**Kick-off: small flange mount AC induction motor**

Our gearbox and pump customers want a small three-phase induction motor that hangs from its mounting face, with the shaft level. They run it in food plants and workshops, where dust settles and floors are hosed down. We plan for 20,000 a year.

**Duty**
- 0.12 kW continuously in 40 °C air, at 1,650 to 1,800 rpm, in either direction.
- Jams call for 2 N m at the shaft without a stall.
- Supply is 60 Hz, three-phase, 230 V or 460 V. The installer sets the voltage on site with hand tools.

**Must fit the NEMA 56C face**
- Face 165.1 mm across, with four 3/8-16 tapped holes on a 149.2 mm circle, at 45° to the vertical.
- Pilot 114.22 to 114.30 mm, 3.2 to 4 mm high.
- Shaft end 15.862 to 15.875 mm, ending 52.3 mm from the face. It has a seat for a 3/16 inch square key, with 35.8 mm usable.

**Shaft loads**
- 375 N sideways, 28 mm in front of the face, together with 350 N of thrust towards the motor.
- Bearings should last 15,000 hours under both.

**Room and mass**
- At most 210 mm behind the face and 130 mm above the shaft axis.
- At most 6 kg, so that one person can hold it in place while bolting.

**Protection**
- IP55.
- A 12 mm finger must not reach live parts, or moving parts other than the shaft end.
- Different phases stay at least 9.5 mm apart at the terminals, at either voltage.
- The supply cable is 8 to 12 mm thick and comes in from the side. All exposed metal must be earthed.

We have machining, presswork, winding and assembly in house. Regional suppliers cover castings of every kind, forgings, extrusions, plastics, rubber, sheet metal, springs and coatings, and stockists hold standard parts.

# The design

**Speed, torque and two voltages**

The speed band settles the pole count. On 60 Hz a two-pole field turns at 3,600 rpm and a six-pole field at 1,200. Four poles give 1,800, which leaves up to 150 rpm for slip. At about 1,700 rpm, 120 W is 120 / 178 = 0.67 N m, so the 2 N m jam is three times the running torque.

The voltages differ by a factor of two. A star-delta change gives only 1.73, so I split each phase into two halves: in series at 460 V, in parallel at 230 V, always in star. That takes nine leads.

I use 24 stator slots, two per pole and phase, with 250 wires in each. That makes 1,000 turns a phase in series. At 460 / √3 = 265 V, the flux per pole is at most 265 / (4.44 × 60 × 1,000 × 0.966) = 1.03 mWb. In a 50 mm stack with 3.4 mm teeth and 6.65 mm of back iron, that is about 1.6 T in both, a sensible ceiling for 0.5 mm M400-50A sheet. The wire is 0.315 mm, or 0.078 mm², so the expected 0.44 A gives 5.6 A/mm².

The rotor has 18 cast bars, skewed by 15°, which is one stator slot pitch, to lessen cogging and noise. The bars and end rings are cast in 99.7% aluminium. The usual die-casting alloy, A380, conducts less than half as well, and I estimate it would pull the speed down to about 1,610 rpm, below the band.

**Holding a 0.3 mm gap**

The stator bore is 54 mm and the rotor 53.4, so the gap is 0.3 mm a side. Everything between the two has to be round and centred.

I consider casting the mounting face and housing in one. The front bearing seat would then lie at the bottom of a deep bore. Two separate shields are better: each has its bearing seat and 93 mm spigot turned in one chucking. With 0.04 mm nominal play in each spigot, 0.075 at worst, I expect at least 0.2 mm of gap; bearing play, run-out and bending have yet to be added up.

The bearing centres are 121 mm apart, and the side load acts 44.5 mm in front of the first. The front bearing therefore carries 375 × 165.5 / 121 = 513 N and the rear one 138 N. A 15 mm bore can't pass over the 15.875 mm shaft end, so the front bearing is a 6203. A 6202 is enough at the rear.

The front bearing is held both ways by shoulders and circlips. The rear one slides against a wave washer with 60 N of preload, which yields as the aluminium grows more than the shaft. Inward thrust passes through the shaft circlip, the bearing and the bore circlip into the flange shield.

The shaft is C45. Its highest bending stress is in the 16.5 mm relief under the front bearing's rear edge: 16.0 N m / 441 mm³ = 36 MPa. Even a notch factor of 4 makes that only 145 MPa, and C45 bears about 250 in rotating bending, so it holds.

The core is shrunk into the housing with 0.089 to 0.146 mm of interference. Aluminium outgrows steel by about 10 millionths per degree, so at 120 °C the fit loses 90 × 100 × 0.00001 = 0.09 mm. That is all the loosest pair has. The core is the source of the heat and runs hotter than the housing, which wins a little back, but this has to be tested. If the housing comes near 120 °C, the core needs a tighter fit or a pin.

**Getting the heat out of a closed case**

At 0.44 A and an estimated power factor of 0.66 the motor takes about 230 W, so some 110 W becomes heat. The finned housing has about 0.08 m² of surface. In still air, at about 10 W/m²K, it would run 110 / 0.8 = 138 K above the room, so at nearly 180 °C, and the film in the slots is good for about 130 °C.

So I put a fan on the shaft's tail. Its nine straight blades work the same in both directions. A drawn steel cowl, 122 mm across, turns the air forward along the fins. Small blades on the rotor's end rings stir the air inside.

The housing could be an extruded tube, but the seat for the terminals would then be another piece with another joint to seal. At 20,000 a year a pressure die casting in A380 earns its four slides. Fins, screw lugs, cowl stops and terminal seat come in one shot. The fins on each side run parallel to that side's slide, with 2.5° of draft.

**Nine terminals under the cable**

A terminal box behind the motor would add at least its own depth, 49 mm, to a length of 187 mm and break the 210 mm limit. On top, the height adds up to 66.3 for the pedestal, 1.5 for the gasket, 37.5 for the box and 11.5 for the lid: 116.8 mm above the axis.

The nine M4 studs stand 18 mm apart in a moulded board. Nuts are 8.1 mm over their corners, which leaves 9.9 mm between phases, or 9.7 where the 8 mm washers and links shift on their studs. Brass links set the voltage. The winding leads are soldered to the studs from below, so only links and supply lugs lie on top. Studs and tray end level with the lowest point of the gland's bore, and the cable runs in above them. Only the board's two ears and the earth screw stand higher, to the side of the bore.

Both gaskets are 2 mm nitrile, squeezed to 1.5 between metal stops. The stops are bare metal, so they also carry the earth path from the earth screw to housing and lid.

**Processes and bought parts**

Shields, box and lid are die cast in A380 and machined only where they seat, seal, earth or take a thread; the lid isn't machined at all. Core sheets are punched and interlocked in a progressive die. Slot liners and wedges are cut from polyester film and folded hot. The fan is injection moulded, the board compression moulded round its studs. Links and rating plate are stamped, gaskets cut on steel-rule dies. Bearings, lip seals, circlips, wave washer, key, screws, gland and plug are bought.

**Order of building**

1. Line, wind, wedge and varnish the stator. Put it into the housing, heated to 150 °C, from the front, up to a shoulder in the bore, and lead the wires up through the pedestal.
2. Cast the cage into the raw rotor stack, finish the bore, shrink it onto the shaft, then finish its outside on the shaft's centres and balance it.
3. Fit the front bearing and its circlip in the flange shield, press in the rotor, and add the shaft circlip and the rear bearing. Slide this into the stator and screw the flange shield on, then close the rear with washer and shield.
4. Press in the seals; fit fan and cowl.
5. Screw on the box, solder the leads to the board while it is held above, screw it down, set the links and close the lid.

**Against the brief**

- Volume of 20,000 a year: the processes suit it; tooling and piece price not costed.
- 0.12 kW at 1,650 to 1,800 rpm: about 1,700 expected, to be tested.
- 2 N m without a stall: 2.4 N m estimated, to be tested.
- Either direction: met, by swapping two supply wires.
- 230 and 460 V, set with hand tools: met, by moving links.
- Continuous duty at 40 °C: to be tested. Polyester film is good for about 130 °C, and the loosest stator fit may let go at about 120, so the rise must stay under 90 K in the winding and 80 K in the housing. Nitrile seals and gaskets allow only 60 K; hotter, they must become FKM.
- NEMA 56C face, pilot, shaft end and keyseat: met on the drawing, with a pilot of 114.233 to 114.287 mm (114.22 to 114.30 allowed), a shaft end of 15.8635 to 15.8745 (15.862 to 15.875) and 38.3 mm of straight keyseat (35.8). Nothing else in the motor fits the pilot, so it needs its own gauge at the first article.
- Bearing life: the preload takes 60 N off the thrust, so the front bearing sees about 0.56 × 513 + 1.6 × 290 = 750 N. With a rating of 9.5 kN that is about 2,000 million turns, or 20,000 hours against 15,000. Met by calculation; the grease is to be tested.
- Length behind the face: met, 187 of 210 mm.
- Height above the axis: met, 116.8 of 130 mm.
- Mass: met, about 5 of 6 kg.
- IP55: to be tested. The shield joints seal by their spigots alone; if they leak, they need sealant or O-rings.
- 12 mm finger: met. Grille openings are under 8 mm on the diagonal, and the cowl's front gap is 11 mm.
- Phases 9.5 mm apart: met at both settings, 9.7 mm, with supply lugs up to 8 mm wide.
- Cable of 8 to 12 mm from the side: met; the gland takes 7 to 13.
- Earthed metal: the castings have a path by design; its resistance, and the contact of the painted cowl, the rating plate and the shaft, are to be tested.

Two trade-offs remain. Efficiency is only about 52%. And finishing and balancing the rotor on its own shaft is a step still to be proved.

design.py (build123d, millimetres) builds the pieces and their assembly, and ends with product, the parts list, where each made piece names the folder of its shop programs. Its other words: bodies: what moves as one, the first standing still; joins: how the copies of a body hold; joints: a tree, each at 0 in the pose drawn; flexible: thin and springy; order: each copy with the way it comes from, and how far; show: about six seconds of the product at work; stands: false if it is held, hung or bolted down; mounted: what a wall, door or bench holds; in_place: wound, tied or threaded where it sits; yearly: how many are made in a year; spec: the ratings, loads, sizes and flows of such a product; harnesses: wires and cables with their ends, holds and runs, cut to length; tolerances: datums, sizes and fits that matter, by piece. Part 1 of 2:

FILE: design.py
"""Three-phase squirrel-cage motor, frame 63 with a NEMA 56C face: 0.12 kW, 1,700 rpm, 230/460 V, 60 Hz.

Names that end in _X are places along the shaft, from the mounting face. Round pieces are built about z with y up.
"""

from math import atan, cos, degrees, radians, sin, sqrt, tan

from build123d import *


# NEMA 56C face and shaft end
FLANGE_D, PILOT_D, PILOT_H = 165.1, 114.3, 3.5
MOUNT_CIRCLE, MOUNT_THREAD, MOUNT_PITCH = 149.2, 9.525, 25.4 / 16  # 3/8-16 UNC
END_D, TIP_X, SHOULDER_X = 15.875, -52.3, -4.7
KEY_W, KEY_L, KEY_X = 4.76, 38.1, -28  # 3/16 x 1 1/2 inch
KEYSEAT_W, KEYSEAT_L, KEYSEAT_FLOOR = 4.78, KEY_L + 0.2, 13.1 - END_D / 2
PILOT_UNDER, END_UNDER = 0.04, 0.006  # to the middle of the standard's tolerances
KEY_TURN, TIE_X = 135, -33
AXIS_Z = FLANGE_D / 2

# Castings and screws
STOCK = 0.5  # on faces that are machined
M4, M4_CLEAR, M5, M20 = 4, 4.5, 5, 20
SCREW_R, SCREW_L, SCREW_GRIP, SCREW_TAP = 53, 16, 9, 8.2  # the screws that hold the shields
SPIGOT_D, SPIGOT_L, SPIGOT_PLAY, RECESS_CHAMFER = 93, 4, 0.04, 0.5

# Housing
HOUSING_X, HOUSING_L, TUBE_R = 25, 110, 49
CORE_R, CORE_WAIST, CORE_DRAFTS = 43.9, 75, (1.1, 1.6)  # the bore as cast, where its two cores meet
FIN_R, FIN_ROWS, FIN_TIP, FIN_DRAFT, FIN_END = 58.5, (15, 25, 35), 1.8, 2.5, 104.5
LUG_R, LUG_W, LUG_L, CHANNEL_W, NIB_Z, COWL_STOP = 58, 13, 11, 9, 19, 5
FOOT_Z, FOOT_PITCH, FOOT_Y, WEB_PITCH, PAD_W, PAD_FACE = 34, 41.5, 45.5, 12.5, 17, 37  # seats for bolt-on feet
PEDESTAL_W, PEDESTAL_L, PEDESTAL_H = 73, 70, 66.3
PEDESTAL_ROOM, PEDESTAL_BOSS = (64, 66), 6.4
KNOCKOUT_D, KNOCKOUT_PITCH, KNOCKOUT_Y = 24, 30, 54
WINDOW_Z, WINDOW_L, WINDOW_W = 20.5, 15, 36  # for the leads
PLATE_W, PLATE_H, PLATE_T, PLATE_R, PLATE_TILT = 60, 50, 1.2, 58.6, 15
PLATE_CORNER, PLATE_HOLE, RIVET_D, RIVET_L, RIVET_PITCH = 3, 2.7, 2.5, 5, 53

# Shields, bearings and seals
RIM_T, FACE_T, BOSS_W, BOSS_H = 10, 5, 16, 18
HUB_X, HUB_D, DISH_IN, DISH_OUT, RIB_X, NOTCH_R = 1.5, 30, 6.5, 2, 3.2, 8
SHIELD_IN_R, SHIELD_OUT_R, COUNTERBORE_D = 44.5, 48.5, 8.5
FRONT_BEARING, FRONT_BEARING_X = (17, 40, 12), 10.5  # 6203
REAR_BEARING, REAR_BEARING_X = (15, 35, 11), 132  # 6202
SEAT_PLAY = 0.012  # H7, so that the rear bearing slides
BORE_GROOVE_D, BORE_GROOVE_W = 42.5, 1.85  # DIN 472
SEAL_OD, SEAL_W, SEAL_LEAD = 26, 7, 0.4  # flush with the hubs, on which the driver lands
FRONT_TRACK_D, REAR_TRACK_D = 16.9, 14.9  # h11 under the lips, so that the bearings pass without scoring
REAR_X, REAR_HUB_END, WAVE_H = HOUSING_X + HOUSING_L, 18.5, 1.7

# Stator and rotor
STACK_X, STACK_L, STATOR_D, BORE_D, AIR_GAP, SHRINK = 55, 50, 90, 54, 0.3, 0.1
STATOR_SEAT_UNDER = 0.035  # M7, so that the hot aluminium housing still grips the core
SLOTS, TOOTH_W, SLOT_IN_R, SLOT_OUT_R, SLOT_MOUTH = 24, 3.4, 27.8, 38.4, 2
SLOT_HALF = radians(180 / SLOTS)
SLOT_ROUND = (SLOT_OUT_R * sin(SLOT_HALF) - TOOTH_W / 2) / (1 + sin(SLOT_HALF))
LINER_T, WEDGE_T, WEDGE_R, WEDGE_END_R, CUFF = 0.2, 0.25, 29.5, 32, 2.5  # the wedge: centre of its nose, end of its legs
WEDGE_ROUND = WEDGE_R * sin(SLOT_HALF) - TOOTH_W / 2 - LINER_T
STATOR_STOP = STACK_X + STACK_L - HOUSING_X  # a shoulder in the housing's bore
HEAD_IN_R, HEAD_OUT_R, HEAD_L, HEAD_GAP = 29.5, 41, 15, 3
LEAD_SLEEVE, LEAD_AMPS = 11, 0.44
BARS, SKEW, BRIDGE, ROTOR_BORE, PUNCHED_BORE = 18, 15, 0.45, 20, 19.8
RING_IN_R, RING_OUT_R, RING_L, STIRRERS, STIRRER_L = 15, 26.2, 6, 9, 8

# Shaft behind the face, fan and cowl
COLLAR_D, NECK_D, BEARING_FIT, CORE_FIT, FAN_FIT = 21, 19.5, 0.01, 0.03, 0.1
FAN_X, FLAT_X, FAN_SEAT_D, FAN_FLAT, FAN_HUB_L, TAIL_X = 156, 158, 14, 5.8, 14, 173
FRONT_GROOVE_D, FAN_GROOVE_D, GROOVE_W, CLIP_T, RELIEF = 16.2, 13.4, 1.1, 1, 0.5  # DIN 471
FAN_CLIP_X = FAN_X + FAN_HUB_L + 0.1
CENTRE_D, END_TAP, TAIL_CENTRE_D = 8, 12.5, 4  # DIN 332, M5
FAN_D, FAN_H, FAN_WALL, FAN_BLADES, FAN_RIB_R = 100, 22, 2, 9, 1
COWL_X, COWL_L, COWL_D, COWL_T, COWL_CORNER = 127.5, 59.5, 122, 1, 15
COWL_SCREW_X, COWL_SCREW_TURN, COWL_SCREW_TAP, COWL_PLAY = 139, 6, 8.3, 0.3
GRILLE_HOLE, GRILLE_PITCH, GRILLE_R = 6, 9, 42

# Terminal box; heights from its underside
GASKET_T, GASKET_GAP = 2, 1.5
BOX_X, BOX_Z = HOUSING_X + PEDESTAL_L / 2, AXIS_Z + PEDESTAL_H + GASKET_GAP
BOX_W, BOX_FLAT, BOX_H, BOX_WALL, BOX_FLOOR, BOX_FOOT_W = 88, 60, 37.5, 2.5, 3, 75
BOX_RIM_W, BOX_CORNER, EAR_W, EAR_T = 94, 4.5, 13, 9.5
BOX_SCREW_PITCH, BOX_SCREW_TAP, BOX_STOP_D, LID_SCREW_PITCH = 57, 9.2, 7, 85
LID_W, LID_SKIRT, LID_T, LID_H = 99, 2.7, 4, 11.5
LID_GASKET_OUT, LID_GASKET_IN = (93, 61, 4), (84, 57, 3)  # width, flat, corner
BOX_GASKET_OUT, BOX_GASKET_IN, BOX_OPENING = (PEDESTAL_L, 72, 4.5), (59, 36, 4), (59, 39, 4)
ENTRY_PITCH, ENTRY_Z, ENTRY_FACE, ENTRY_SPOT, ENTRY_WALL = 35, 20, 46.2, 28, 8  # M20 x 1.5 on the far side
POST_PITCH, POST_H, EARTH_Y, EARTH_SPOT = 70, 13.5, 13, 10

BOARD_W, BOARD_Z, DECK_T, BOARD_EAR_T, BOARD_EAR_W = 52, 3.5, 2, 5, 10
BOARD_H, LANE_W, APRON_W, APRON_Y = POST_H - BOARD_Z, 12.4, 48, -34
STUD_PITCH, STUD_SEAT, STUD_L, STUD_HEX, STUD_HEX_H, STUD_BOSS_H = 18, DECK_T + 0.5, 7.5, 7, 3.5, 3.2
M4_PITCH, M4_BLANK, TAIL_D, TAIL_END, TAIL_GROOVE, CUP_D, CUP_L = 0.7, 3.55, 3.5, -8.5, (2.8, -5, -4), 1.5, 2.5
NUT_H, WASHER_T, SPRING_T, LINK_W, LINK_T, LINK_HOLE = 3.2, 0.5, 0.9, 8, 0.8, 4.3
GLAND_H = 27

FLIP = Rot(180, 0, 0)
FROM_FLOOR = (Align.CENTER, Align.CENTER, Align.MIN)
FROM_TOP = (Align.CENTER, Align.CENTER, Align.MAX)
BOARD_POSTS, EARTH_POST = [(-POST_PITCH / 2, 0), (POST_PITCH / 2, 0)], (-POST_PITCH / 2, EARTH_Y)
EARTH_SEAT = (*EARTH_POST, POST_H - STOCK)
STUDS = [(column * STUD_PITCH, row * STUD_PITCH) for row in (-1, 0, 1) for column in (-1, 0, 1)]  # 1 2 3, 7 8 9, 4 5 6
FOOT_SEATS = (FOOT_Z, FOOT_Z + FOOT_PITCH)
GRILLE = [p.position for p in GridLocations(GRILLE_PITCH, GRILLE_PITCH, 9, 9) if p.position.length < GRILLE_R]
PLATE_PLANE = Plane((0, 0, HOUSING_L / 2), (0, 0, 1), (-cos(radians(PLATE_TILT)), sin(radians(PLATE_TILT)), 0)).offset(PLATE_R)


def slope(angle):
    return tan(radians(angle))


def turned(*outline):
    """The body that an outline of (radius, z) or (radius, z, corner radius) sweeps about z."""
    with BuildPart() as body:
        with BuildSketch(Plane.XZ) as section:
            Polygon(*[p[:2] for p in outline], align=None)
            for r, z, corner in (p for p in outline if len(p) == 3):
                fillet(section.vertices().sort_by_distance((r, z, 0))[0], corner)
        revolve(axis=Axis.Z)
    return body.part


def ring(bore, outside, height):
    return turned((bore / 2, 0), (outside / 2, 0), (outside / 2, height), (bore / 2, height))


def pin(d, length, draft):
    """A drafted boss or core pin that stands on z = 0, d across at its foot."""
    return Solid.make_cone(d / 2, d / 2 - length * slope(draft), length)


def cored_hole(length):
    """A clearance hole for M4 as cast or moulded: it opens toward z = 0."""
    return pin(M4_CLEAR - 0.1 + 2 * length * slope(2.5), length, 2.5)


def pilot_hole():
    """The cored start of an M4 thread."""
    return pin(3.2, 8, 3.4)


def octagon(width, flat, corner):
    """A square with its corners cut off, so that its sides keep the length flat."""
    with BuildSketch() as shape:
        Rectangle(width, width)
        chamfer(shape.vertices(), (width - flat) / 2)
        fillet(shape.vertices(), corner)
    return shape.sketch


def facing(side, distance):
    """The plane that looks to the top (0) or to a side of the housing: x along the shaft, y across it."""
    out = Vector(0, 1, 0).rotate(Axis.Z, side)
    return Plane(out * distance, (0, 0, 1), out)


# ---------------------------------------------------------------- housing

HOUSING_ENDS = (Plane.XY.rotated((180, 0, 0)), Plane.XY.offset(HOUSING_L))
PEDESTAL_TOP = Plane((0, PEDESTAL_H, PEDESTAL_L / 2), (0, 0, 1), (0, 1, 0))


def fin_tip(row):
    return sqrt(FIN_R**2 - row**2)


def finned_tube():
    with BuildSketch() as fins:
        for row in FIN_ROWS:
            tip, root = fin_tip(row), max(sqrt(TUBE_R**2 - row**2) - 2.5, row - 1)
            half = FIN_TIP / 2 + (tip - root) * slope(FIN_DRAFT)
            Polygon((root, row - half), (tip, row - FIN_TIP / 2), (tip, row + FIN_TIP / 2), (root, row + half), align=None)
        mirror(about=Plane.XZ)
    with BuildPart() as tube:
        with BuildSketch(Plane.XY.offset(-STOCK)) as section:
            Circle(TUBE_R)
            with PolarLocations(0, 4):
                add(fins.sketch)
            fillet([v for v in section.vertices() if min(abs(v.X), abs(v.Y)) > 1], 0.8)
        extrude(amount=HOUSING_L)
        add(turned((0, -STOCK), (TUBE_R + 1.5, -STOCK), (FIN_R + 1, 1.5), (FIN_R + 1, FIN_END), (TUBE_R - 3, FIN_END + 2), (0, FIN_END + 2)), mode=Mode.INTERSECT)
        add(turned((0, FIN_END - 1), (TUBE_R - 1, FIN_END - 1), (TUBE_R + 0.3, FIN_END), (TUBE_R + 0.3, HOUSING_L + STOCK), (0, HOUSING_L + STOCK)))
        with BuildSketch(Plane.XY.offset(-STOCK)) as lugs:
            with PolarLocations((LUG_R + SHIELD_IN_R) / 2, 4):
                Trapezoid(LUG_W + 1, LUG_R - SHIELD_IN_R, 88, rotation=-90)
            fillet(lugs.vertices(), 0.6)
        extrude(amount=HOUSING_L + 2 * STOCK)
        for side in (0, 90, 180, 270):  # a channel with two pairs of nibs between the screw lugs
            with BuildSketch(facing(side, LUG_R)):
                with Locations((HOUSING_L / 2, 0)):
                    Rectangle(HOUSING_L - 2 * LUG_L, CHANNEL_W)
                    with GridLocations(HOUSING_L - 2 * NIB_Z, CHANNEL_W, 2, 2):
                        Rectangle(2.4, 3, mode=Mode.SUBTRACT)
            extrude(amount=TUBE_R + 0.5 - LUG_R, taper=3.4, mode=Mode.SUBTRACT)
        root = fin_tip(FIN_ROWS[1]) - 1.5
        with BuildSketch(facing(0, root), facing(180, root)):  # noses on two opposite fins stop the cowl at its screw holes
            with Locations((COWL_X - HOUSING_X - COWL_STOP / 2, FIN_ROWS[1])):
                RectangleRounded(COWL_STOP, FIN_TIP, 0.6)
        extrude(amount=sqrt((COWL_D / 2)**2 - FIN_ROWS[1]**2) - root, taper=FIN_DRAFT)
    return tube.part


def foot_seats():
    """Pads and nut pockets at the four corners of the fins, and the notches in them."""
    inner, outer = FIN_ROWS[1:]
    with BuildPart() as pads:
        with BuildSketch(facing(90, outer - 1.5)):
            with Locations(*[(z, (inner + outer) / 2) for z in FOOT_SEATS]):
                with GridLocations(WEB_PITCH, 0, 2, 1):
                    Rectangle(4.2, outer - inner)
        extrude(amount=FIN_R - outer, taper=2.5)
        with BuildSketch(facing(90, outer + 0.5)):  # the fin is thicker on both sides of the notch
            with Locations(*[(z, outer) for z in FOOT_SEATS]):
                Rectangle(PAD_W + 3, 4.4)
        extrude(amount=FIN_R - outer, taper=2.5)
        Cylinder(FIN_R - 0.7, HOUSING_L, align=FROM_FLOOR, mode=Mode.INTERSECT)
        with BuildSketch(facing(90, outer)):
            with Locations(*[(z, outer + 0.5) for z in FOOT_SEATS]):
                Rectangle(PAD_W, FOOT_Y + 3 - outer, align=(Align.CENTER, Align.MIN))
        extrude(amount=PAD_FACE - outer, taper=8)
        mirror(about=Plane.XZ)
        mirror(about=Plane.YZ)
    with BuildPart() as notches:
        with BuildSketch(facing(90, PAD_FACE)) as notch:
            with Locations(*[(z, FOOT_Y + 1) for z in FOOT_SEATS]):
                Trapezoid(6.2, 8, 86, rotation=180)
            fillet(notch.vertices().group_by(Axis.Y)[0], 2.5)
        extrude(amount=-4, taper=5)
        with BuildSketch(facing(90, fin_tip(outer) + 1)):
            with Locations(*[(z, outer) for z in FOOT_SEATS]):
                Rectangle(7, 6)
        extrude(amount=PAD_FACE - fin_tip(outer), taper=3.4)
        mirror(about=Plane.XZ)
        mirror(about=Plane.YZ)
    return pads.part, notches.part


def pedestal():
    """The seat of the terminal box, with two blind knock-outs and their drill marks on each side."""
    with BuildPart() as block:
        with BuildSketch(facing(0, FIN_ROWS[-1])):
            with Locations((PEDESTAL_L / 2 - 1, 0)):
                RectangleRounded(PEDESTAL_L + 3, PEDESTAL_W, 5)
        extrude(amount=PEDESTAL_H + STOCK - FIN_ROWS[-1], taper=0.9)
        split(bisect_by=Plane.XY.offset(-STOCK))
        with BuildPart():
            with BuildSketch(facing(90, PAD_FACE + 0.1)):
                with Locations((PEDESTAL_L / 2, KNOCKOUT_Y)):
                    with GridLocations(KNOCKOUT_PITCH, 0, 2, 1):
                        Circle(KNOCKOUT_D / 2)
                    with Locations((0, 0.1 - KNOCKOUT_D / 3)):
                        Rectangle(KNOCKOUT_PITCH, KNOCKOUT_D / 3)
            extrude(amount=-3)
            with Locations(facing(90, PAD_FACE + 0.1) * Pos(PEDESTAL_L / 2, KNOCKOUT_Y) * FLIP):
                with GridLocations(KNOCKOUT_PITCH, 0, 2, 1):
                    add(pin(4.5, 1.6, 45), mode=Mode.SUBTRACT)
            mirror(about=Plane.YZ)
    return block.part


def housing_casting():
    pads, notches = foot_seats()
    with BuildPart() as housing:
        add(finned_tube())
        add(pads)
        add(notches, mode=Mode.SUBTRACT)
        add(pedestal())
        with Locations(*[facing(side, PAD_FACE + 0.1) * Pos(FOOT_Z, FOOT_Y * side / 90) * FLIP for side in (-90, 90)]):
            add(pin(5, 2, 8), mode=Mode.SUBTRACT)
        with BuildPart(mode=Mode.SUBTRACT):  # the room in the pedestal
            with BuildSketch(PEDESTAL_TOP.offset(STOCK)):
                Rectangle(*PEDESTAL_ROOM)
                with PolarLocations(BOX_SCREW_PITCH / sqrt(2) + PEDESTAL_BOSS / 2, 4, 45):
                    SlotCenterToCenter(PEDESTAL_BOSS, PEDESTAL_BOSS, mode=Mode.SUBTRACT)
            extrude(amount=FIN_ROWS[-1] - PEDESTAL_H, taper=1.8)
            with BuildSketch(facing(0, TUBE_R - 1)):
                RectangleRounded(2 * LUG_L + 3, LUG_W - 2, 3)
            extrude(amount=LUG_R - TUBE_R + 1, taper=3.4, mode=Mode.SUBTRACT)
            Cylinder(TUBE_R + 0.2, HOUSING_L, align=FROM_FLOOR, mode=Mode.SUBTRACT)
        with BuildSketch(facing(0, TUBE_R + 1)):
            with Locations((WINDOW_Z, 0)):
                RectangleRounded(WINDOW_L, WINDOW_W, 4)
        extrude(amount=-12, taper=3, mode=Mode.SUBTRACT)
        with Locations(PEDESTAL_TOP.offset(STOCK) * FLIP):
            with GridLocations(BOX_SCREW_PITCH, BOX_SCREW_PITCH, 2, 2):
                add(pilot_hole(), mode=Mode.SUBTRACT)
        with BuildPart():  # two bosses on a fin carry the rating plate
            with Locations(facing(90, SHIELD_IN_R) * Pos(HOUSING_L / 2, FIN_ROWS[0])):
                with GridLocations(RIVET_PITCH, 0, 2, 1):
                    add(pin(7.8, FIN_R - SHIELD_IN_R, 2))
            split(bisect_by=PLATE_PLANE, keep=Keep.BOTTOM)
        add(housing_bore(), mode=Mode.SUBTRACT)
    return housing.part


def housing_bore():
    """What the two end cores leave: the bore, and pilot holes in the screw lugs."""
    front, rear = (CORE_R + (length + STOCK) * slope(draft) for length, draft in zip((CORE_WAIST, HOUSING_L - CORE_WAIST), CORE_DRAFTS))
    with BuildPart() as cores:
        add(turned((0, -STOCK), (front, -STOCK), (CORE_R, CORE_WAIST), (rear, HOUSING_L + STOCK), (0, HOUSING_L + STOCK)))
        with Locations(*[end.offset(STOCK) * FLIP for end in HOUSING_ENDS]):
            with PolarLocations(SCREW_R, 4):
                add(pilot_hole())
    return cores.part


def make_housing():
    r, depth = SPIGOT_D / 2, SPIGOT_L + 0.5
    recess = turned((0, 0), (r + RECESS_CHAMFER, 0), (r, -RECESS_CHAMFER), (r, -depth), (0, -depth))
    with BuildPart() as housing:
        add(housing_casting())
        Cylinder(STATOR_D / 2, STATOR_STOP, align=FROM_FLOOR, mode=Mode.SUBTRACT)
        for end in HOUSING_ENDS:
            split(bisect_by=end, keep=Keep.BOTTOM)
            with Locations(end):
                add(recess, mode=Mode.SUBTRACT)
                with PolarLocations(SCREW_R, 4):
                    Cylinder(M4 / 2, SCREW_TAP, align=FROM_TOP, mode=Mode.SUBTRACT)
        split(bisect_by=PEDESTAL_TOP, keep=Keep.BOTTOM)
        with Locations(PEDESTAL_TOP):
            with GridLocations(BOX_SCREW_PITCH, BOX_SCREW_PITCH, 2, 2):
                Cylinder(M4 / 2, BOX_SCREW_TAP, align=FROM_TOP, mode=Mode.SUBTRACT)
        with Locations(PLATE_PLANE):
            with GridLocations(RIVET_PITCH, 0, 2, 1):
                Cylinder(RIVET_D / 2, RIVET_L + 0.5, align=FROM_TOP, mode=Mode.SUBTRACT)
    return housing.part


# ---------------------------------------------------------------- shields

def flange_casting():
    rim, pilot, seat, seal = FLANGE_D / 2, PILOT_D / 2, FRONT_BEARING[1] / 2, SEAL_OD / 2
    spigot_end, seat_floor = HOUSING_X + SPIGOT_L + STOCK, FRONT_BEARING_X + STOCK
    with BuildPart() as flange:
        add(turned(
            (seal + SEAL_LEAD, HUB_X), (HUB_D / 2, HUB_X, 0.5), (HUB_D / 2 + 0.6, DISH_IN, 1), (pilot - 4.8, DISH_OUT, 1.5), (pilot - 3.5, -PILOT_H - STOCK),
            (pilot + 0.35, -PILOT_H - STOCK), (pilot + 0.6, -STOCK), (rim, -STOCK), (rim - 0.3, RIM_T, 0.8), (rim - 3.5, RIM_T, 0.8), (rim - 4, FACE_T, 1.5),
            (SHIELD_OUT_R + 0.5, FACE_T, 1.5), (SHIELD_OUT_R, HOUSING_X + STOCK), (SPIGOT_D / 2 + 0.6, HOUSING_X + STOCK), (SPIGOT_D / 2 + 0.35, spigot_end),
            (SHIELD_IN_R, spigot_end), (SHIELD_IN_R - 0.8, DISH_OUT + 4.5, 2), (seat + 4.5, DISH_IN + 2.5, 2), (seat + 3.7, spigot_end),
            (seat - 0.25, spigot_end), (seat - 0.8, seat_floor), (seal - 0.35, seat_floor), (seal - 0.7, DISH_IN), (seal - SEAL_LEAD, HUB_X + 2.2)))
        with BuildSketch(Plane.XY.offset(FACE_T - 1)):  # bosses of the mounting holes
            with PolarLocations(MOUNT_CIRCLE / 2 + BOSS_W / 2, 4, 45):
                SlotCenterToCenter(BOSS_W, BOSS_W + 1)
        bosses = extrude(amount=BOSS_H - FACE_T + 1, taper=4, mode=Mode.PRIVATE)
        add(bosses & turned((0, -STOCK), (rim, -STOCK), (rim - 0.3, RIM_T), (rim - 1.2, BOSS_H), (0, BOSS_H)))
        with BuildSketch(Plane.XY.offset(FACE_T - 1)):  # ribs behind the face
            with PolarLocations((SHIELD_OUT_R + MOUNT_CIRCLE / 2) / 2 - 3, 4, 45):
                Rectangle(MOUNT_CIRCLE / 2 - SHIELD_OUT_R - 2, 3.5)
        extrude(amount=RIM_T - FACE_T, taper=4)
        with BuildSketch(Plane.XY.offset(DISH_IN)):  # ribs from the hub in the recess
            with PolarLocations(HUB_D - 0.5, 4):
                Rectangle(HUB_D, 4)
        extrude(amount=RIB_X - DISH_IN, taper=18)
        with PolarLocations(SCREW_R, 4):  # screw lugs, each with a notch in the pilot
            with Locations((0, 0, FACE_T - 1)):
                add(pin(13, HOUSING_X + STOCK - FACE_T + 1, 1.3))
            with Locations(Pos(0, 0, -PILOT_H - STOCK)):
                add(pin(2 * NOTCH_R + 1, DISH_OUT + PILOT_H + STOCK, 8), mode=Mode.SUBTRACT)
            with Locations((0, 0, DISH_OUT - 1)):
                add(pin(COUNTERBORE_D, HOUSING_X - SCREW_GRIP - DISH_OUT + 1, 1.8), mode=Mode.SUBTRACT)
            with Locations(Pos(0, 0, HOUSING_X + STOCK) * FLIP):
                add(cored_hole(SCREW_GRIP + STOCK), mode=Mode.SUBTRACT)
        with PolarLocations(MOUNT_CIRCLE / 2, 4, 45):
            with Locations(Pos(0, 0, BOSS_H) * FLIP):
                add(pin(7.6, BOSS_H + STOCK, 1.8), mode=Mode.SUBTRACT)
    return flange.part


def make_flange_shield():
    far, pilot, seat, seal, spigot = FLANGE_D, (PILOT_D - PILOT_UNDER) / 2, (FRONT_BEARING[1] + SEAT_PLAY) / 2, SEAL_OD / 2, (SPIGOT_D - SPIGOT_PLAY) / 2
    groove, spigot_end = FRONT_BEARING_X + FRONT_BEARING[2], HOUSING_X + SPIGOT_L
    with BuildPart() as flange:
        add(flange_casting())
        add(turned((0, -PILOT_H), (pilot - 0.5, -PILOT_H), (pilot, 0.5 - PILOT_H), (pilot, 0), (far, 0), (far, -9), (0, -9)), mode=Mode.SUBTRACT)
        add(turned((far, HOUSING_X), (spigot, HOUSING_X), (spigot, spigot_end - 0.5), (spigot - 0.5, spigot_end),
                   (seat + 0.5, spigot_end), (seat, spigot_end - 0.5), (seat, FRONT_BEARING_X), (seal, FRONT_BEARING_X), (seal, 0), (0, 0), (0, 40), (far, 40)), mode=Mode.SUBTRACT)
        with Locations((0, 0, groove)):
            Cylinder(BORE_GROOVE_D / 2, BORE_GROOVE_W, align=FROM_FLOOR, mode=Mode.SUBTRACT)
        with PolarLocations(MOUNT_CIRCLE / 2, 4, 45):
            Hole(MOUNT_THREAD / 2)
    return flange.part


REAR_SEAT_FLOOR = REAR_BEARING_X + REAR_BEARING[2] + WAVE_H - REAR_X
REAR_LUG_R = (COWL_D - COWL_PLAY) / 2 - COWL_T


def cowl_screw_places(radius, z):
    return [p * Rot(0, 90, 0) for p in (Pos(0, 0, z) * q for q in PolarLocations(radius, 4, COWL_SCREW_TURN))]


def rear_casting():
    seat, seal, mouth = REAR_BEARING[1] / 2, SEAL_OD / 2, -SPIGOT_L - STOCK
    with BuildPart() as shield:
        add(turned(
            (seat - 0.25, mouth), (seat + 3.2, mouth), (seat + 3.9, REAR_SEAT_FLOOR, 2), (SHIELD_IN_R - 0.5, SCREW_GRIP - 2.5, 2), (SHIELD_IN_R, mouth),
            (SPIGOT_D / 2 + 0.35, mouth), (SPIGOT_D / 2 + 0.6, -STOCK), (SHIELD_OUT_R, -STOCK), (SHIELD_OUT_R - 0.4, SCREW_GRIP + 0.8, 2),
            (seal + 4, REAR_SEAT_FLOOR + 4, 1.5), (seal + 3.6, REAR_HUB_END, 0.8), (seal + SEAL_LEAD, REAR_HUB_END),
            (seal - SEAL_LEAD, REAR_HUB_END - 2.2), (seal - 0.65, REAR_HUB_END - 4), (seal - 0.35, REAR_SEAT_FLOOR - STOCK), (seat - 0.75, REAR_SEAT_FLOOR - STOCK)))
        with BuildSketch(Plane.XY.offset(-STOCK)) as lugs:
            with PolarLocations(SCREW_R + 1, 4):
                with Locations((0, 2.5)):
                    Rectangle(16, 15)
            Circle(REAR_LUG_R, mode=Mode.INTERSECT)
            fillet(lugs.vertices(), 1.5)
        extrude(amount=SCREW_GRIP + STOCK, taper=1.5)
        with PolarLocations(SCREW_R, 4):
            with Locations(Pos(0, 0, -STOCK)):
                add(cored_hole(SCREW_GRIP + STOCK), mode=Mode.SUBTRACT)
    return shield.part


def make_rear_shield():
    far, seat, seal, spigot = COWL_D, (REAR_BEARING[1] + SEAT_PLAY) / 2, SEAL_OD / 2, (SPIGOT_D - SPIGOT_PLAY) / 2
    with BuildPart() as shield:
        add(rear_casting())
        add(turned((far, 0), (spigot, 0), (spigot, 0.5 - SPIGOT_L), (spigot - 0.5, -SPIGOT_L), (seat + 0.5, -SPIGOT_L), (seat, 0.5 - SPIGOT_L),
                   (seat, REAR_SEAT_FLOOR), (seal, REAR_SEAT_FLOOR), (seal, 30), (0, 30), (0, -9), (far, -9)), mode=Mode.SUBTRACT)
        with Locations(*cowl_screw_places(REAR_LUG_R, COWL_SCREW_X - REAR_X)):
            Cylinder(M4 / 2, COWL_SCREW_TAP, align=FROM_TOP, mode=Mode.SUBTRACT)
    return shield.part


# ---------------------------------------------------------------- stator and rotor

def slot_outline(inset, start, centre=SLOT_OUT_R - SLOT_ROUND):
    """The room on +x between two parallel-sided teeth, less inset: square at radius start, and round about radius centre."""
    r, mouth = centre * sin(SLOT_HALF) - TOOTH_W / 2 - inset, start * tan(SLOT_HALF) - (TOOTH_W / 2 + inset) / cos(SLOT_HALF)
    x, y = centre - r * sin(SLOT_HALF), r * cos(SLOT_HALF)
    with BuildSketch() as slot:
        with BuildLine():
            Polyline((x, y), (start, mouth), (start, -mouth), (x, -y))
            ThreePointArc((x, -y), (centre + r if centre > start else centre - r, 0), (x, y))
        make_face()
    return slot.sketch


def make_stator_core(stock=0.0):
    with BuildPart() as core:
        with BuildSketch():
            Circle((STATOR_D + SHRINK) / 2 + stock)
            Circle(BORE_D / 2, mode=Mode.SUBTRACT)
            with PolarLocations(0, SLOTS):
                add(slot_outline(0, SLOT_IN_R), mode=Mode.SUBTRACT)
            with PolarLocations(BORE_D / 2, SLOTS):
                Rectangle(3, SLOT_MOUTH, mode=Mode.SUBTRACT)
        extrude(amount=STACK_L)
    return core.part


def make_slot_liner():
    with BuildPart() as liner:
        with BuildSketch():
            add(slot_outline(0, SLOT_IN_R))
            add(slot_outline(LINER_T, SLOT_IN_R - 1), mode=Mode.SUBTRACT)
        extrude(amount=STACK_L / 2 + CUFF, both=True)
    return liner.part


def make_slot_wedge():
    """A U that bears on the tooth tips; its legs lie inside the liner and end 4 beyond the liner's edges."""
    with BuildPart() as wedge:
        with BuildSketch():
            add(slot_outline(LINER_T, WEDGE_END_R, WEDGE_R))
            add(slot_outline(LINER_T + WEDGE_T, WEDGE_END_R + 1, WEDGE_R), mode=Mode.SUBTRACT)
        extrude(amount=STACK_L / 2 + CUFF, both=True)
    return wedge.part


def make_winding():
    """The room that the three phases fill: 24 coil sides and the end turns, with their phase papers and lacing"""
    near, far = STACK_L / 2 + HEAD_GAP, STACK_L / 2 + HEAD_GAP + HEAD_L
    with BuildPart() as winding:
        with BuildSketch():
            with PolarLocations(0, SLOTS):
                add(slot_outline(LINER_T, WEDGE_END_R))
                add(slot_outline(LINER_T + WEDGE_T, WEDGE_END_R + 1, WEDGE_R))
        extrude(amount=near + 1, both=True)
        with Locations((0, 0, STACK_L / 2 + CUFF), FLIP * Pos(0, 0, STACK_L / 2 + CUFF)):
            Cylinder(HEAD_IN_R - 0.5, HEAD_L, align=FROM_FLOOR, mode=Mode.SUBTRACT)
        with Locations(Location(), FLIP):
            add(turned((HEAD_IN_R, near), (HEAD_OUT_R, near, 3), (HEAD_OUT_R, far, 5), (HEAD_IN_R, far, 5)))
    return winding.part


def rotor_bars():
    top = BORE_D / 2 - AIR_GAP - BRIDGE
    with BuildSketch() as bar:
        Polygon((RING_IN_R + 1.5, -0.9), (top, -2.4), (top, 2.4), (RING_IN_R + 1.5, 0.9), align=None)
        fillet(bar.vertices().group_by(Axis.X)[-1], 1.8)
    skewed = Solid.extrude_linear_with_rotation(bar.face(), (0, 0, 0), (0, 0, STACK_L), SKEW)
    return [place * skewed for place in PolarLocations(0, BARS)]


def make_rotor_core(outside=BORE_D - 2 * AIR_GAP, bore=ROTOR_BORE):
    with BuildPart() as core:
        Cylinder(outside / 2, STACK_L, align=FROM_FLOOR)
        Hole(bore / 2)
        add(rotor_bars(), mode=Mode.SUBTRACT)
    return core.part


def end_rings():
    with BuildPart() as rings:
        add(turned((RING_IN_R, STACK_L), (RING_OUT_R + 0.2, STACK_L), (RING_OUT_R, STACK_L + RING_L, 1), (RING_IN_R + 0.5, STACK_L + RING_L, 1)))
        with BuildSketch(Plane.XY.offset(STACK_L + RING_L)):  # blades that stir the air inside
            with PolarLocations((RING_IN_R + RING_OUT_R) / 2, STIRRERS):
                RectangleRounded(7.5, 3, 1)
        extrude(amount=STIRRER_L, taper=3.5)
        mirror(about=Plane.XY.offset(STACK_L / 2))
    return rings.part


def make_cage():
    with BuildPart() as cage:
        add(end_rings())
        add(rotor_bars())
    return cage.part


def shaft_outline(stock=0.0):
    """(radius, x) from tip to tail; stock is left on the seats that are ground."""
    end, front, core, rear = (d / 2 + stock for d in (END_D - END_UNDER, FRONT_BEARING[0] + BEARING_FIT, ROTOR_BORE + CORE_FIT, REAR_BEARING[0] + BEARING_FIT))
    front_track, rear_track, fan, collar, neck = FRONT_TRACK_D / 2 + stock, REAR_TRACK_D / 2 + stock, FAN_SEAT_D / 2, COLLAR_D / 2, NECK_D / 2
    collar_x, core_end, rear_end = FRONT_BEARING_X + FRONT_BEARING[2], STACK_X + STACK_L, REAR_BEARING_X + REAR_BEARING[2]
    return [(end - 0.8, TIP_X), (end, TIP_X + 0.8), (end, SHOULDER_X), (front_track, SHOULDER_X + 1.5), (front_track, FRONT_BEARING_X - GROOVE_W),
            (front, FRONT_BEARING_X), (front, collar_x), (collar, collar_x), (collar, STACK_X), (core, STACK_X), (core, core_end),
            (neck, core_end + 1.5), (neck, REAR_BEARING_X), (rear, REAR_BEARING_X), (rear, rear_end), (rear_track, rear_end + 0.5),
            (rear_track, FAN_X - 1.5), (fan, FAN_X), (fan, TAIL_X - 0.5), (fan - 0.5, TAIL_X)]


def shaft_grooves():
    """(diameter, x of the front flank): the circlips' grooves and the reliefs at the ground shoulders, from tip to tail."""
    return [(END_D - RELIEF, SHOULDER_X - GROOVE_W), (FRONT_GROOVE_D, FRONT_BEARING_X - GROOVE_W),
            (FRONT_BEARING[0] - RELIEF, FRONT_BEARING_X + FRONT_BEARING[2] - GROOVE_W), (ROTOR_BORE - RELIEF, STACK_X),
            (REAR_BEARING[0] - RELIEF, REAR_BEARING_X), (FAN_GROOVE_D, FAN_CLIP_X)]


def make_shaft():
    with BuildPart() as shaft:
        add(turned((0, TIP_X), *shaft_outline(), (0, TAIL_X)))
        with Locations((0, 0, TIP_X)):
            add(pin(CENTRE_D, 3, 30), mode=Mode.SUBTRACT)
            Cylinder(M5 / 2, END_TAP, align=FROM_FLOOR, mode=Mode.SUBTRACT)
        add(turned((0, TAIL_X), (0, TAIL_X - TAIL_CENTRE_D / 2 / slope(30)), (TAIL_CENTRE_D / 2, TAIL_X)), mode=Mode.SUBTRACT)
        for d, x in shaft_grooves():
            with Locations((0, 0, x)):
                add(ring(d, 2 * d, GROOVE_W), mode=Mode.SUBTRACT)
        with BuildSketch(facing(0, KEYSEAT_FLOOR)):
            with Locations((KEY_X, 0)):
                SlotCenterToCenter(KEYSEAT_L, KEYSEAT_W)
        extrude(amount=END_D, mode=Mode.SUBTRACT)
        with Locations((0, FAN_FLAT, FLAT_X)):  # the flat that drives the fan; its shoulder stops it
            Box(FAN_SEAT_D, FAN_SEAT_D, TAIL_X - FAN_X, align=(Align.CENTER, Align.MIN, Align.MIN), mode=Mode.SUBTRACT)
    return shaft.part


# ---------------------------------------------------------------- cooling

def make_fan():
    hub, flat, crush = FAN_SEAT_D / 2 + FAN_WALL + 0.8, FLAT_X - FAN_X, FAN_RIB_R - FAN_FIT / 2
    with BuildPart() as fan:
        add(pin(FAN_D, FAN_WALL, 2))
        with BuildSketch(Plane.XY.offset(FAN_WALL)) as star:
            Circle(hub)
            with PolarLocations((FAN_D / 2 + hub) / 2 - 1.2, FAN_BLADES):
                Rectangle(FAN_D / 2 - hub, FAN_WALL + 0.2)
            fillet(star.vertices(), 0.8)
        extrude(amount=FAN_H - FAN_WALL, taper=1)
        fillet(fan.faces().filter_by(Plane.XY).sort_by(Axis.Z)[1].inner_wires()[0].edges(), 0.5)
        add(turned((0, FAN_HUB_L), (hub + 2, FAN_HUB_L), (FAN_D / 4, FAN_H), (0, FAN_H)), mode=Mode.SUBTRACT)
        with BuildPart(mode=Mode.SUBTRACT):
            add(pin(FAN_SEAT_D + 0.5, FAN_HUB_L, 0.55))
            with Locations(Pos(0, FAN_FLAT + 0.25, flat) * Rot(0.55, 0, 0)):
                Box(FAN_SEAT_D, FAN_SEAT_D, FAN_HUB_L, align=(Align.CENTER, Align.MIN, Align.MIN), mode=Mode.SUBTRACT)
        with BuildSketch(Plane.XY.offset(FAN_HUB_L)):  # crush ribs without draft grip the seat and its flat all along the hub
            with PolarLocations(FAN_SEAT_D / 2 + crush, 5, 150, 240, endpoint=True):
                Circle(FAN_RIB_R)
            with Locations((-2.5, FAN_FLAT + crush), (2.5, FAN_FLAT + crush)):
                Circle(FAN_RIB_R)
        extrude(amount=flat + 0.5 - FAN_HUB_L)
    return fan.part


def cowl_form(inset, start=0):
    return turned((0, start), (COWL_D / 2 - inset, start), (COWL_D / 2 - inset, COWL_L - inset, COWL_CORNER - inset), (0, COWL_L - inset))


def make_cowl():
    with BuildPart() as cowl:
        add(cowl_form(0))
        add(cowl_form(COWL_T), mode=Mode.SUBTRACT)
        with BuildSketch(Plane.XY.offset(COWL_L)):  # grille
            with Locations(*GRILLE):
                RectangleRounded(GRILLE_HOLE, GRILLE_HOLE, 1)
        extrude(amount=-COWL_T, mode=Mode.SUBTRACT)
        with Locations(*cowl_screw_places(COWL_D / 2, COWL_SCREW_X - COWL_X)):
            Hole(M4_CLEAR / 2, 3)
    return cowl.part


# ---------------------------------------------------------------- terminal box

ENTRIES = [Location((way * ENTRY_PITCH / 2, ENTRY_FACE, ENTRY_Z), (-90, 0, 0)) for way in (-1, 1)]


def entry_cores():
    return [place * Pos(0, 0, 1) * FLIP * pin(18, ENTRY_WALL + 2, 3) for place in ENTRIES]


def box_screw_cores():
    return [p * Pos(0, 0, BOX_FLOOR) * FLIP * cored_hole(BOX_FLOOR + GASKET_GAP + STOCK) for p in GridLocations(BOX_SCREW_PITCH, BOX_SCREW_PITCH, 2, 2)]


def funnel(width, z, run, rise):
    """All that lies over a square floor at z whose sides slope outward."""
    with BuildPart() as body:
        with BuildSketch(Plane.XY.offset(z + rise)) as mouth:
            RectangleRounded(width + 2 * run, width + 2 * run, run + 3)
        extrude(amount=-rise, taper=degrees(atan(run / rise)))
        extrude(mouth.sketch, amount=BOX_H)
    return body.part


def box_room():
    with BuildPart() as room:
        with BuildSketch(Plane.XY.offset(BOX_H + STOCK)):
            add(octagon(BOX_W - 2 * BOX_WALL, BOX_FLAT - 2, 2))
        extrude(amount=BOX_FLOOR - 1 - BOX_H, taper=1.7)
        add(funnel(BOX_FOOT_W - 5, BOX_FLOOR, 8, 6), mode=Mode.INTERSECT)
        split(bisect_by=Plane((0, ENTRY_FACE - ENTRY_WALL, ENTRY_Z), z_dir=(0, 1, -slope(1.7))), keep=Keep.BOTTOM)
        with BuildSketch():  # posts of board and earth screw, joined to the walls
            for x, y in (*BOARD_POSTS, EARTH_POST):
                SlotCenterPoint((1.2 * x, y), (x, y), 10)
        extrude(amount=POST_H, taper=2.5, mode=Mode.SUBTRACT)
        with Locations(*[Pos(x, y, POST_H) * FLIP for x, y in (*BOARD_POSTS, EARTH_POST)]):
            add(pilot_hole())
    return room.part


def box_casting():
    top = Plane.XY.offset(BOX_H + STOCK)
    with BuildPart() as box:
        with BuildSketch(top):
            add(octagon(BOX_W + 0.2, BOX_FLAT, 2))
        extrude(amount=-BOX_H, taper=1)
        with BuildSketch(top):  # thick wall for the cable entries
            with Locations((0, (BOX_RIM_W - ENTRY_WALL) / 2)):
                Rectangle(ENTRY_PITCH + ENTRY_SPOT + 2, ENTRY_WALL)
        extrude(amount=-BOX_H, taper=1)
        add(funnel(BOX_FOOT_W, BOX_FLOOR - 0.5, 10, 4.5), mode=Mode.INTERSECT)
        with BuildSketch(Plane.XY.offset(BOX_FLOOR - 0.5)):
            RectangleRounded(BOX_FOOT_W, BOX_FOOT_W, 5)
        extrude(amount=0.5 - BOX_FLOOR - STOCK, taper=4)
        with BuildSketch(top):  # the rim, coved underneath, and its four ears
            RectangleRounded(BOX_RIM_W, BOX_RIM_W, BOX_CORNER)
        rim = extrude(amount=-4.5 - STOCK, taper=1)
        extrude(rim.faces().sort_by(Axis.Z)[0], amount=2.7, taper=52)
        with BuildSketch(top):
            with GridLocations(BOX_RIM_W - EAR_W, BOX_RIM_W - EAR_W, 2, 2):
                RectangleRounded(EAR_W, EAR_W, BOX_CORNER)
        extrude(amount=-EAR_T - STOCK, taper=1)
        add([box_room(), *entry_cores()], mode=Mode.SUBTRACT)
        with BuildSketch(Plane.XY.offset(BOX_FLOOR)):
            add(octagon(*BOX_OPENING))
        extrude(amount=-BOX_FLOOR - STOCK, taper=5, mode=Mode.SUBTRACT)
        with Locations(Pos(0, 0, -STOCK) * FLIP):  # stops round the screws set the gasket's squeeze
            with GridLocations(BOX_SCREW_PITCH, BOX_SCREW_PITCH, 2, 2):
                add(pin(BOX_STOP_D + 2 * STOCK, GASKET_GAP, 5))
        add(box_screw_cores(), mode=Mode.SUBTRACT)
        with Locations(top.rotated((180, 0, 0))):
            with GridLocations(LID_SCREW_PITCH, LID_SCREW_PITCH, 2, 2):
                add(pin(3.1, EAR_T + STOCK, 2), mode=Mode.SUBTRACT)
    return box.part


def make_terminal_box():
    """Rim, earth seat, underside and stops are milled and stay bare: they join the earth screw to lid and housing."""
    with BuildPart() as box:
        add(box_casting())
        split(bisect_by=Plane.XY.offset(BOX_H), keep=Keep.BOTTOM)
        split(bisect_by=Plane.XY.offset(-GASKET_GAP))
        with BuildSketch():
            Rectangle(BOX_W, BOX_W)
            with GridLocations(BOX_SCREW_PITCH, BOX_SCREW_PITCH, 2, 2):
                Circle(BOX_STOP_D / 2, mode=Mode.SUBTRACT)
        extrude(amount=-GASKET_GAP, mode=Mode.SUBTRACT)
        with Locations(*ENTRIES):
            Hole(M20 / 2, ENTRY_WALL + 1)
            Cylinder(ENTRY_SPOT / 2, 2, align=FROM_FLOOR, mode=Mode.SUBTRACT)
        with Locations((0, 0, BOX_H)):
            with GridLocations(LID_SCREW_PITCH, LID_SCREW_PITCH, 2, 2):
                Hole(M4 / 2, EAR_T)
        with Locations(EARTH_SEAT):
            Cylinder(EARTH_SPOT / 2, STOCK, align=FROM_FLOOR, mode=Mode.SUBTRACT)
        with Locations(EARTH_SEAT, *[(x, y, POST_H) for x, y in BOARD_POSTS]):
            Cylinder(M4 / 2, SCREW_TAP, align=FROM_TOP, mode=Mode.SUBTRACT)
    return box.part


def make_lid():
    with BuildPart() as lid:
        with BuildSketch(Plane.XY.offset(-LID_SKIRT)):
            RectangleRounded(LID_W, LID_W, BOX_CORNER + 2.5)
        extrude(amount=LID_SKIRT + LID_T, taper=2)
        fillet(lid.edges().group_by(Axis.Z)[-1], 1)
        with BuildSketch(Plane.XY.offset(LID_T)):
            add(octagon(BOX_W + 1, BOX_FLAT, 3))
        extrude(amount=LID_H - LID_T, taper=5)
        fillet(lid.edges().group_by(Axis.Z)[-1], 1.5)
        fillet(lid.faces().filter_by(Plane.XY).sort_by(Axis.Z)[-2].inner_wires()[0].edges(), 0.6)
        with BuildSketch(Plane.XY.offset(-LID_SKIRT)):
            RectangleRounded(BOX_RIM_W + 1.2, BOX_RIM_W + 1.2, BOX_CORNER + 0.6)
        extrude(amount=LID_SKIRT + GASKET_GAP, taper=5, mode=Mode.SUBTRACT)
        with BuildSketch(Plane.XY.offset(GASKET_GAP)):
            add(octagon(BOX_W - 2 * BOX_WALL, BOX_FLAT - 2.5, 3))
        extrude(amount=LID_H - BOX_WALL - GASKET_GAP, taper=5, mode=Mode.SUBTRACT)
        fillet(lid.faces().filter_by(Plane.XY).sort_by(Axis.Z)[-2].edges(), 1)
        with GridLocations(LID_SCREW_PITCH, LID_SCREW_PITCH, 2, 2):  # masked stops set the gasket's squeeze and earth the lid
            with Locations(Pos(0, 0, GASKET_GAP) * FLIP):
                add(pin(8, GASKET_GAP, 8))
            with Locations(Pos(0, 0, LID_T) * FLIP):
                add(pin(M4_CLEAR + 0.5, LID_T, 4), mode=Mode.SUBTRACT)
    return lid.part


def make_lid_gasket():
    with BuildPart() as gasket:
        with BuildSketch():
            add(octagon(*LID_GASKET_OUT))
            add(octagon(*LID_GASKET_IN), mode=Mode.SUBTRACT)
        extrude(amount=GASKET_T)
    return gasket.part


def make_box_gasket():
    """It covers the pedestal's top, and its holes hold it on the box's four stops."""
    with BuildPart() as gasket:
        with BuildSketch():
            RectangleRounded(*BOX_GASKET_OUT)
            add(octagon(*BOX_GASKET_IN), mode=Mode.SUBTRACT)
            with GridLocations(BOX_SCREW_PITCH, BOX_SCREW_PITCH, 2, 2):
                Circle(BOX_STOP_D / 2, mode=Mode.SUBTRACT)
        extrude(amount=GASKET_T)
    return gasket.part


def make_stud():
    """Links and lugs are clamped on its hexagon; the groove anchors it in the board, and the lead is soldered into its tail."""
    tail, (groove_d, groove_from, groove_to) = TAIL_D / 2, TAIL_GROOVE
    with BuildPart() as stud:
        add(turned((0, TAIL_END), (tail, TAIL_END), (tail, -1), (M4_BLANK / 2, -1), (M4_BLANK / 2, M4_PITCH), (M4 / 2, M4_PITCH), (M4 / 2, STUD_L), (0, STUD_L)))
        with Locations(FLIP):
            add(hexagon(STUD_HEX, STUD_HEX_H))
        with Locations((0, 0, groove_from)):
            add(ring(groove_d, STUD_HEX, groove_to - groove_from), mode=Mode.SUBTRACT)
        with Locations((0, 0, TAIL_END)):
            Cylinder(CUP_D / 2, CUP_L, align=FROM_FLOOR, mode=Mode.SUBTRACT)
    return stud.part


def board_lanes():
    """A walled lane for each phase, one across the studs 4, 5 and 6, and a channel for each supply lug, which keeps it from turning."""
    top = Plane.XY.offset(BOARD_H)
    with BuildPart() as lanes:
        with BuildSketch(top):
            with GridLocations(STUD_PITCH, 0, 3, 1):
                SlotCenterToCenter(2 * STUD_PITCH, LANE_W, rotation=90)
        extrude(amount=DECK_T - BOARD_H, taper=1)
        with BuildSketch(top):
            with Locations((0, STUD_PITCH)):
                Rectangle(2 * STUD_PITCH, LINK_W + 1)
            with Locations(*STUDS[:3]):
                Rectangle(LINK_W + 0.6, STUD_PITCH, align=(Align.CENTER, Align.MAX))
        extrude(amount=DECK_T - BOARD_H, taper=1)
    return lanes.part


def board_body():
    top = Plane.XY.offset(BOARD_H)
    with BuildPart() as board:
        with BuildSketch(top) as outline:
            RectangleRounded(BOARD_W, BOARD_W, BOARD_W / 2 - STUD_PITCH)
            Rectangle(POST_PITCH - BOARD_EAR_W - 1, BOARD_EAR_W + 1)
            Rectangle(APRON_W, -APRON_Y, align=(Align.CENTER, Align.MAX))
            fillet([v for v in outline.vertices() if STUD_PITCH not in (round(abs(v.X)), round(abs(v.Y)))], 1)
        extrude(amount=-BOARD_H, taper=1)
        add(board_lanes(), mode=Mode.SUBTRACT)
        with BuildSketch(top):
            with GridLocations(POST_PITCH - 5, 0, 2, 1):
                RectangleRounded(BOARD_EAR_W + 5, BOARD_EAR_W, 2)
        extrude(amount=BOARD_EAR_T, taper=1.5)
        with Locations(*[(x, y, BOARD_H) for x, y in BOARD_POSTS]):
            add(cored_hole(BOARD_EAR_T), mode=Mode.SUBTRACT)
        with Locations(*[Pos(x, y) * FLIP for x, y in STUDS]):
            add(pin(11, STUD_BOSS_H, 5))
    return board.part


def make_terminal_board():
    with BuildPart() as board:
        add(board_body())
        with Locations(*[(x, y, STUD_SEAT) for x, y in STUDS]):
            add(make_stud(), mode=Mode.SUBTRACT)
    return board.part


def make_link():
    with BuildPart() as link:
        with BuildSketch():
            SlotCenterToCenter(STUD_PITCH, LINK_W)
            with GridLocations(STUD_PITCH, 0, 2, 1):
                Circle(LINK_HOLE / 2, mode=Mode.SUBTRACT)
        extrude(amount=LINK_T)
    return link.part


def make_rating_plate():
    with BuildPart() as plate:
        with BuildSketch():
            RectangleRounded(PLATE_W, PLATE_H, PLATE_CORNER)
            with GridLocations(RIVET_PITCH, 0, 2, 1):
                Circle(PLATE_HOLE / 2, mode=Mode.SUBTRACT)
        extrude(amount=PLATE_T)
    return plate.part


# ---------------------------------------------------------------- bought parts

def bearing_rings(bore, outside, width):
    """The inner ring with its race, and the outer ring with one band for all the balls"""
    land, pitch_r, ball_r = bore + 0.32 * (outside - bore), (bore + outside) / 4, 0.11 * (outside - bore)
    with BuildPart() as inner:
        add(ring(bore, land, width))
        with Locations((0, 0, width / 2)):
            Torus(pitch_r, ball_r + 0.05, mode=Mode.SUBTRACT)
    with BuildPart() as outer:
        add(ring(land + 0.2, outside, width))
        with Locations((0, 0, width / 2)):
            Torus(pitch_r, ball_r)
    return inner.part, outer.part


def make_seal(shaft_d):
    r, room, w = shaft_d / 2, (SEAL_OD - shaft_d) / 2, SEAL_W
    case = [(0.93, 0), (1, 0.1), (1, 0.9), (0.93, 1), (0.76, 1), (0.72, 0.95), (0.72, 0.28)]
    lip = [(0.3, 0.28), (0.25, 0.42), (0.36, 0.8), (0.3, 0.95), (0.23, 0.95), (0, 0.72), (0.2, 0.28), (0.2, 0.18), (0, 0.1), (0, 0.04), (0.22, 0)]
    return turned(*[(r + a * room, b * w) for a, b in case], *[(r + a * w, b * w) for a, b in lip])

def make_circlip(groove_d, width, thickness, lug, gap):
    """Sprung into its groove; a negative width reaches inward from a bore's groove."""
    r, way = groove_d / 2, width / abs(width)
    with BuildPart() as clip:
        with BuildSketch():
            Circle(r + max(width, 0))
            Circle(r + min(width, 0), mode=Mode.SUBTRACT)
            with PolarLocations(r + way * lug / 2, 2, -90 - gap, 2 * gap, endpoint=True):
                Circle(lug / 2 - 0.1)
                Circle(lug / 4.5, mode=Mode.SUBTRACT)
            Rectangle(2 * (r + way * lug / 2) * sin(radians(gap)) - 0.8 * lug, groove_d, align=(Align.CENTER, Align.MAX), mode=Mode.SUBTRACT)
        extrude(amount=thickness)
    return clip.part


def make_wave_washer():
    rise, turns = (WAVE_H - 0.4) / 2, [radians(a) for a in range(0, 360, 10)]
    edges = [Edge.make_spline([(d / 2 * cos(a), d / 2 * sin(a), rise + rise * cos(3 * a)) for a in turns], periodic=True) for d in (29, 34.6)]
    with BuildPart() as washer:
        extrude(Face.make_surface_from_curves(*edges), amount=0.4, dir=(0, 0, 1))
    return washer.part


def hexagon(across, height):
    with BuildPart() as prism:
        with BuildSketch():
            RegularPolygon(across / 2, 6, major_radius=False)
        extrude(amount=height)
    return prism.part


def m4_screw(head, length, socket=0):
    with BuildPart() as screw:
        add(head)
        top = screw.part.bounding_box().max.Z
        add(turned((0, 0), (M4 / 2, 0), (M4 / 2, 0.5 - length), (M4 / 2 - 0.45, -length), (0, -length)))
        if socket:
            with Locations((0, 0, top - 2)):
                add(hexagon(socket, 2), mode=Mode.SUBTRACT)
    return screw.part


def make_pan_screw(length):
    return m4_screw(turned((0, 0), (4, 0), (4, 3.1, 1.5), (0, 3.1)), length, 3.2)


def make_cap_screw():
    return m4_screw(turned((0, 0), (3.5, 0), (3.5, 4, 0.4), (0, 4)), SCREW_L, 3)


def make_nut():
    with BuildPart() as nut:
        add(hexagon(7, NUT_H))
        Hole(M4 / 2)
    return nut.part


def make_rivet():
    return turned((0.7, 0.9), (2.4, 0.7, 0.4), (2.4, 0), (RIVET_D / 2 + 0.02, 0), (RIVET_D / 2 + 0.02, -RIVET_L), (0.7, -RIVET_L))


def make_spring_washer():
    with BuildPart() as washer:
        add(ring(4.6, 7.6, SPRING_T))
        with Locations(Location((3, 0, SPRING_T / 2), (30, 0, 0))):
            Box(3, 0.3, 3, mode=Mode.SUBTRACT)
    return washer.part


def make_key():
    with BuildPart() as key:
        Box(KEY_W, KEY_W, KEY_L, align=(Align.CENTER, Align.MIN, Align.CENTER))
        chamfer(key.edges(), 0.3)
    return key.part


def make_cable_tie():
    """Drawn tight round shaft and key, its head on the key."""
    top, r = KEYSEAT_FLOOR + KEY_W, END_D / 2
    with BuildSketch() as bundle:
        Circle(r)
        Polygon((-KEY_W / 2, top), (-r * sin(radians(52)), r * cos(radians(52))), (r * sin(radians(52)), r * cos(radians(52))), (KEY_W / 2, top), align=None)
    with BuildPart() as tie:
        with BuildSketch():
            offset(bundle.sketch, amount=1)
            add(bundle.sketch, mode=Mode.SUBTRACT)
        extrude(amount=1.25, both=True)
        with BuildSketch(facing(0, top)):
            RectangleRounded(4.7, 5, 1)
        extrude(amount=3.6)
        with Locations((0, top + 3.6, 0)):
            Box(1, 2, 2.5)
    return tie.part


def make_gland():
    """Sealing ring, body, seal and dome nut as one piece"""
    with BuildPart() as gland:
        add(turned((0, -ENTRY_WALL), (M20 / 2, -ENTRY_WALL), (M20 / 2, 0), (12.5, 0), (12.5, 1), (12, 1), (12, GLAND_H, 4.5), (0, GLAND_H)))
        for z, height in ((1, 5.5), (7.5, 9.8)):
            with Locations((0, 0, z)):
                add(hexagon(25, height))
        Hole(6.5)
    return gland.part


def make_gland_stopper():  # shuts the gland until the supply cable takes its place
    return turned((0, -18), (6.52, -18), (6.52, 0), (8, 0), (8, 3, 1), (0, 3))
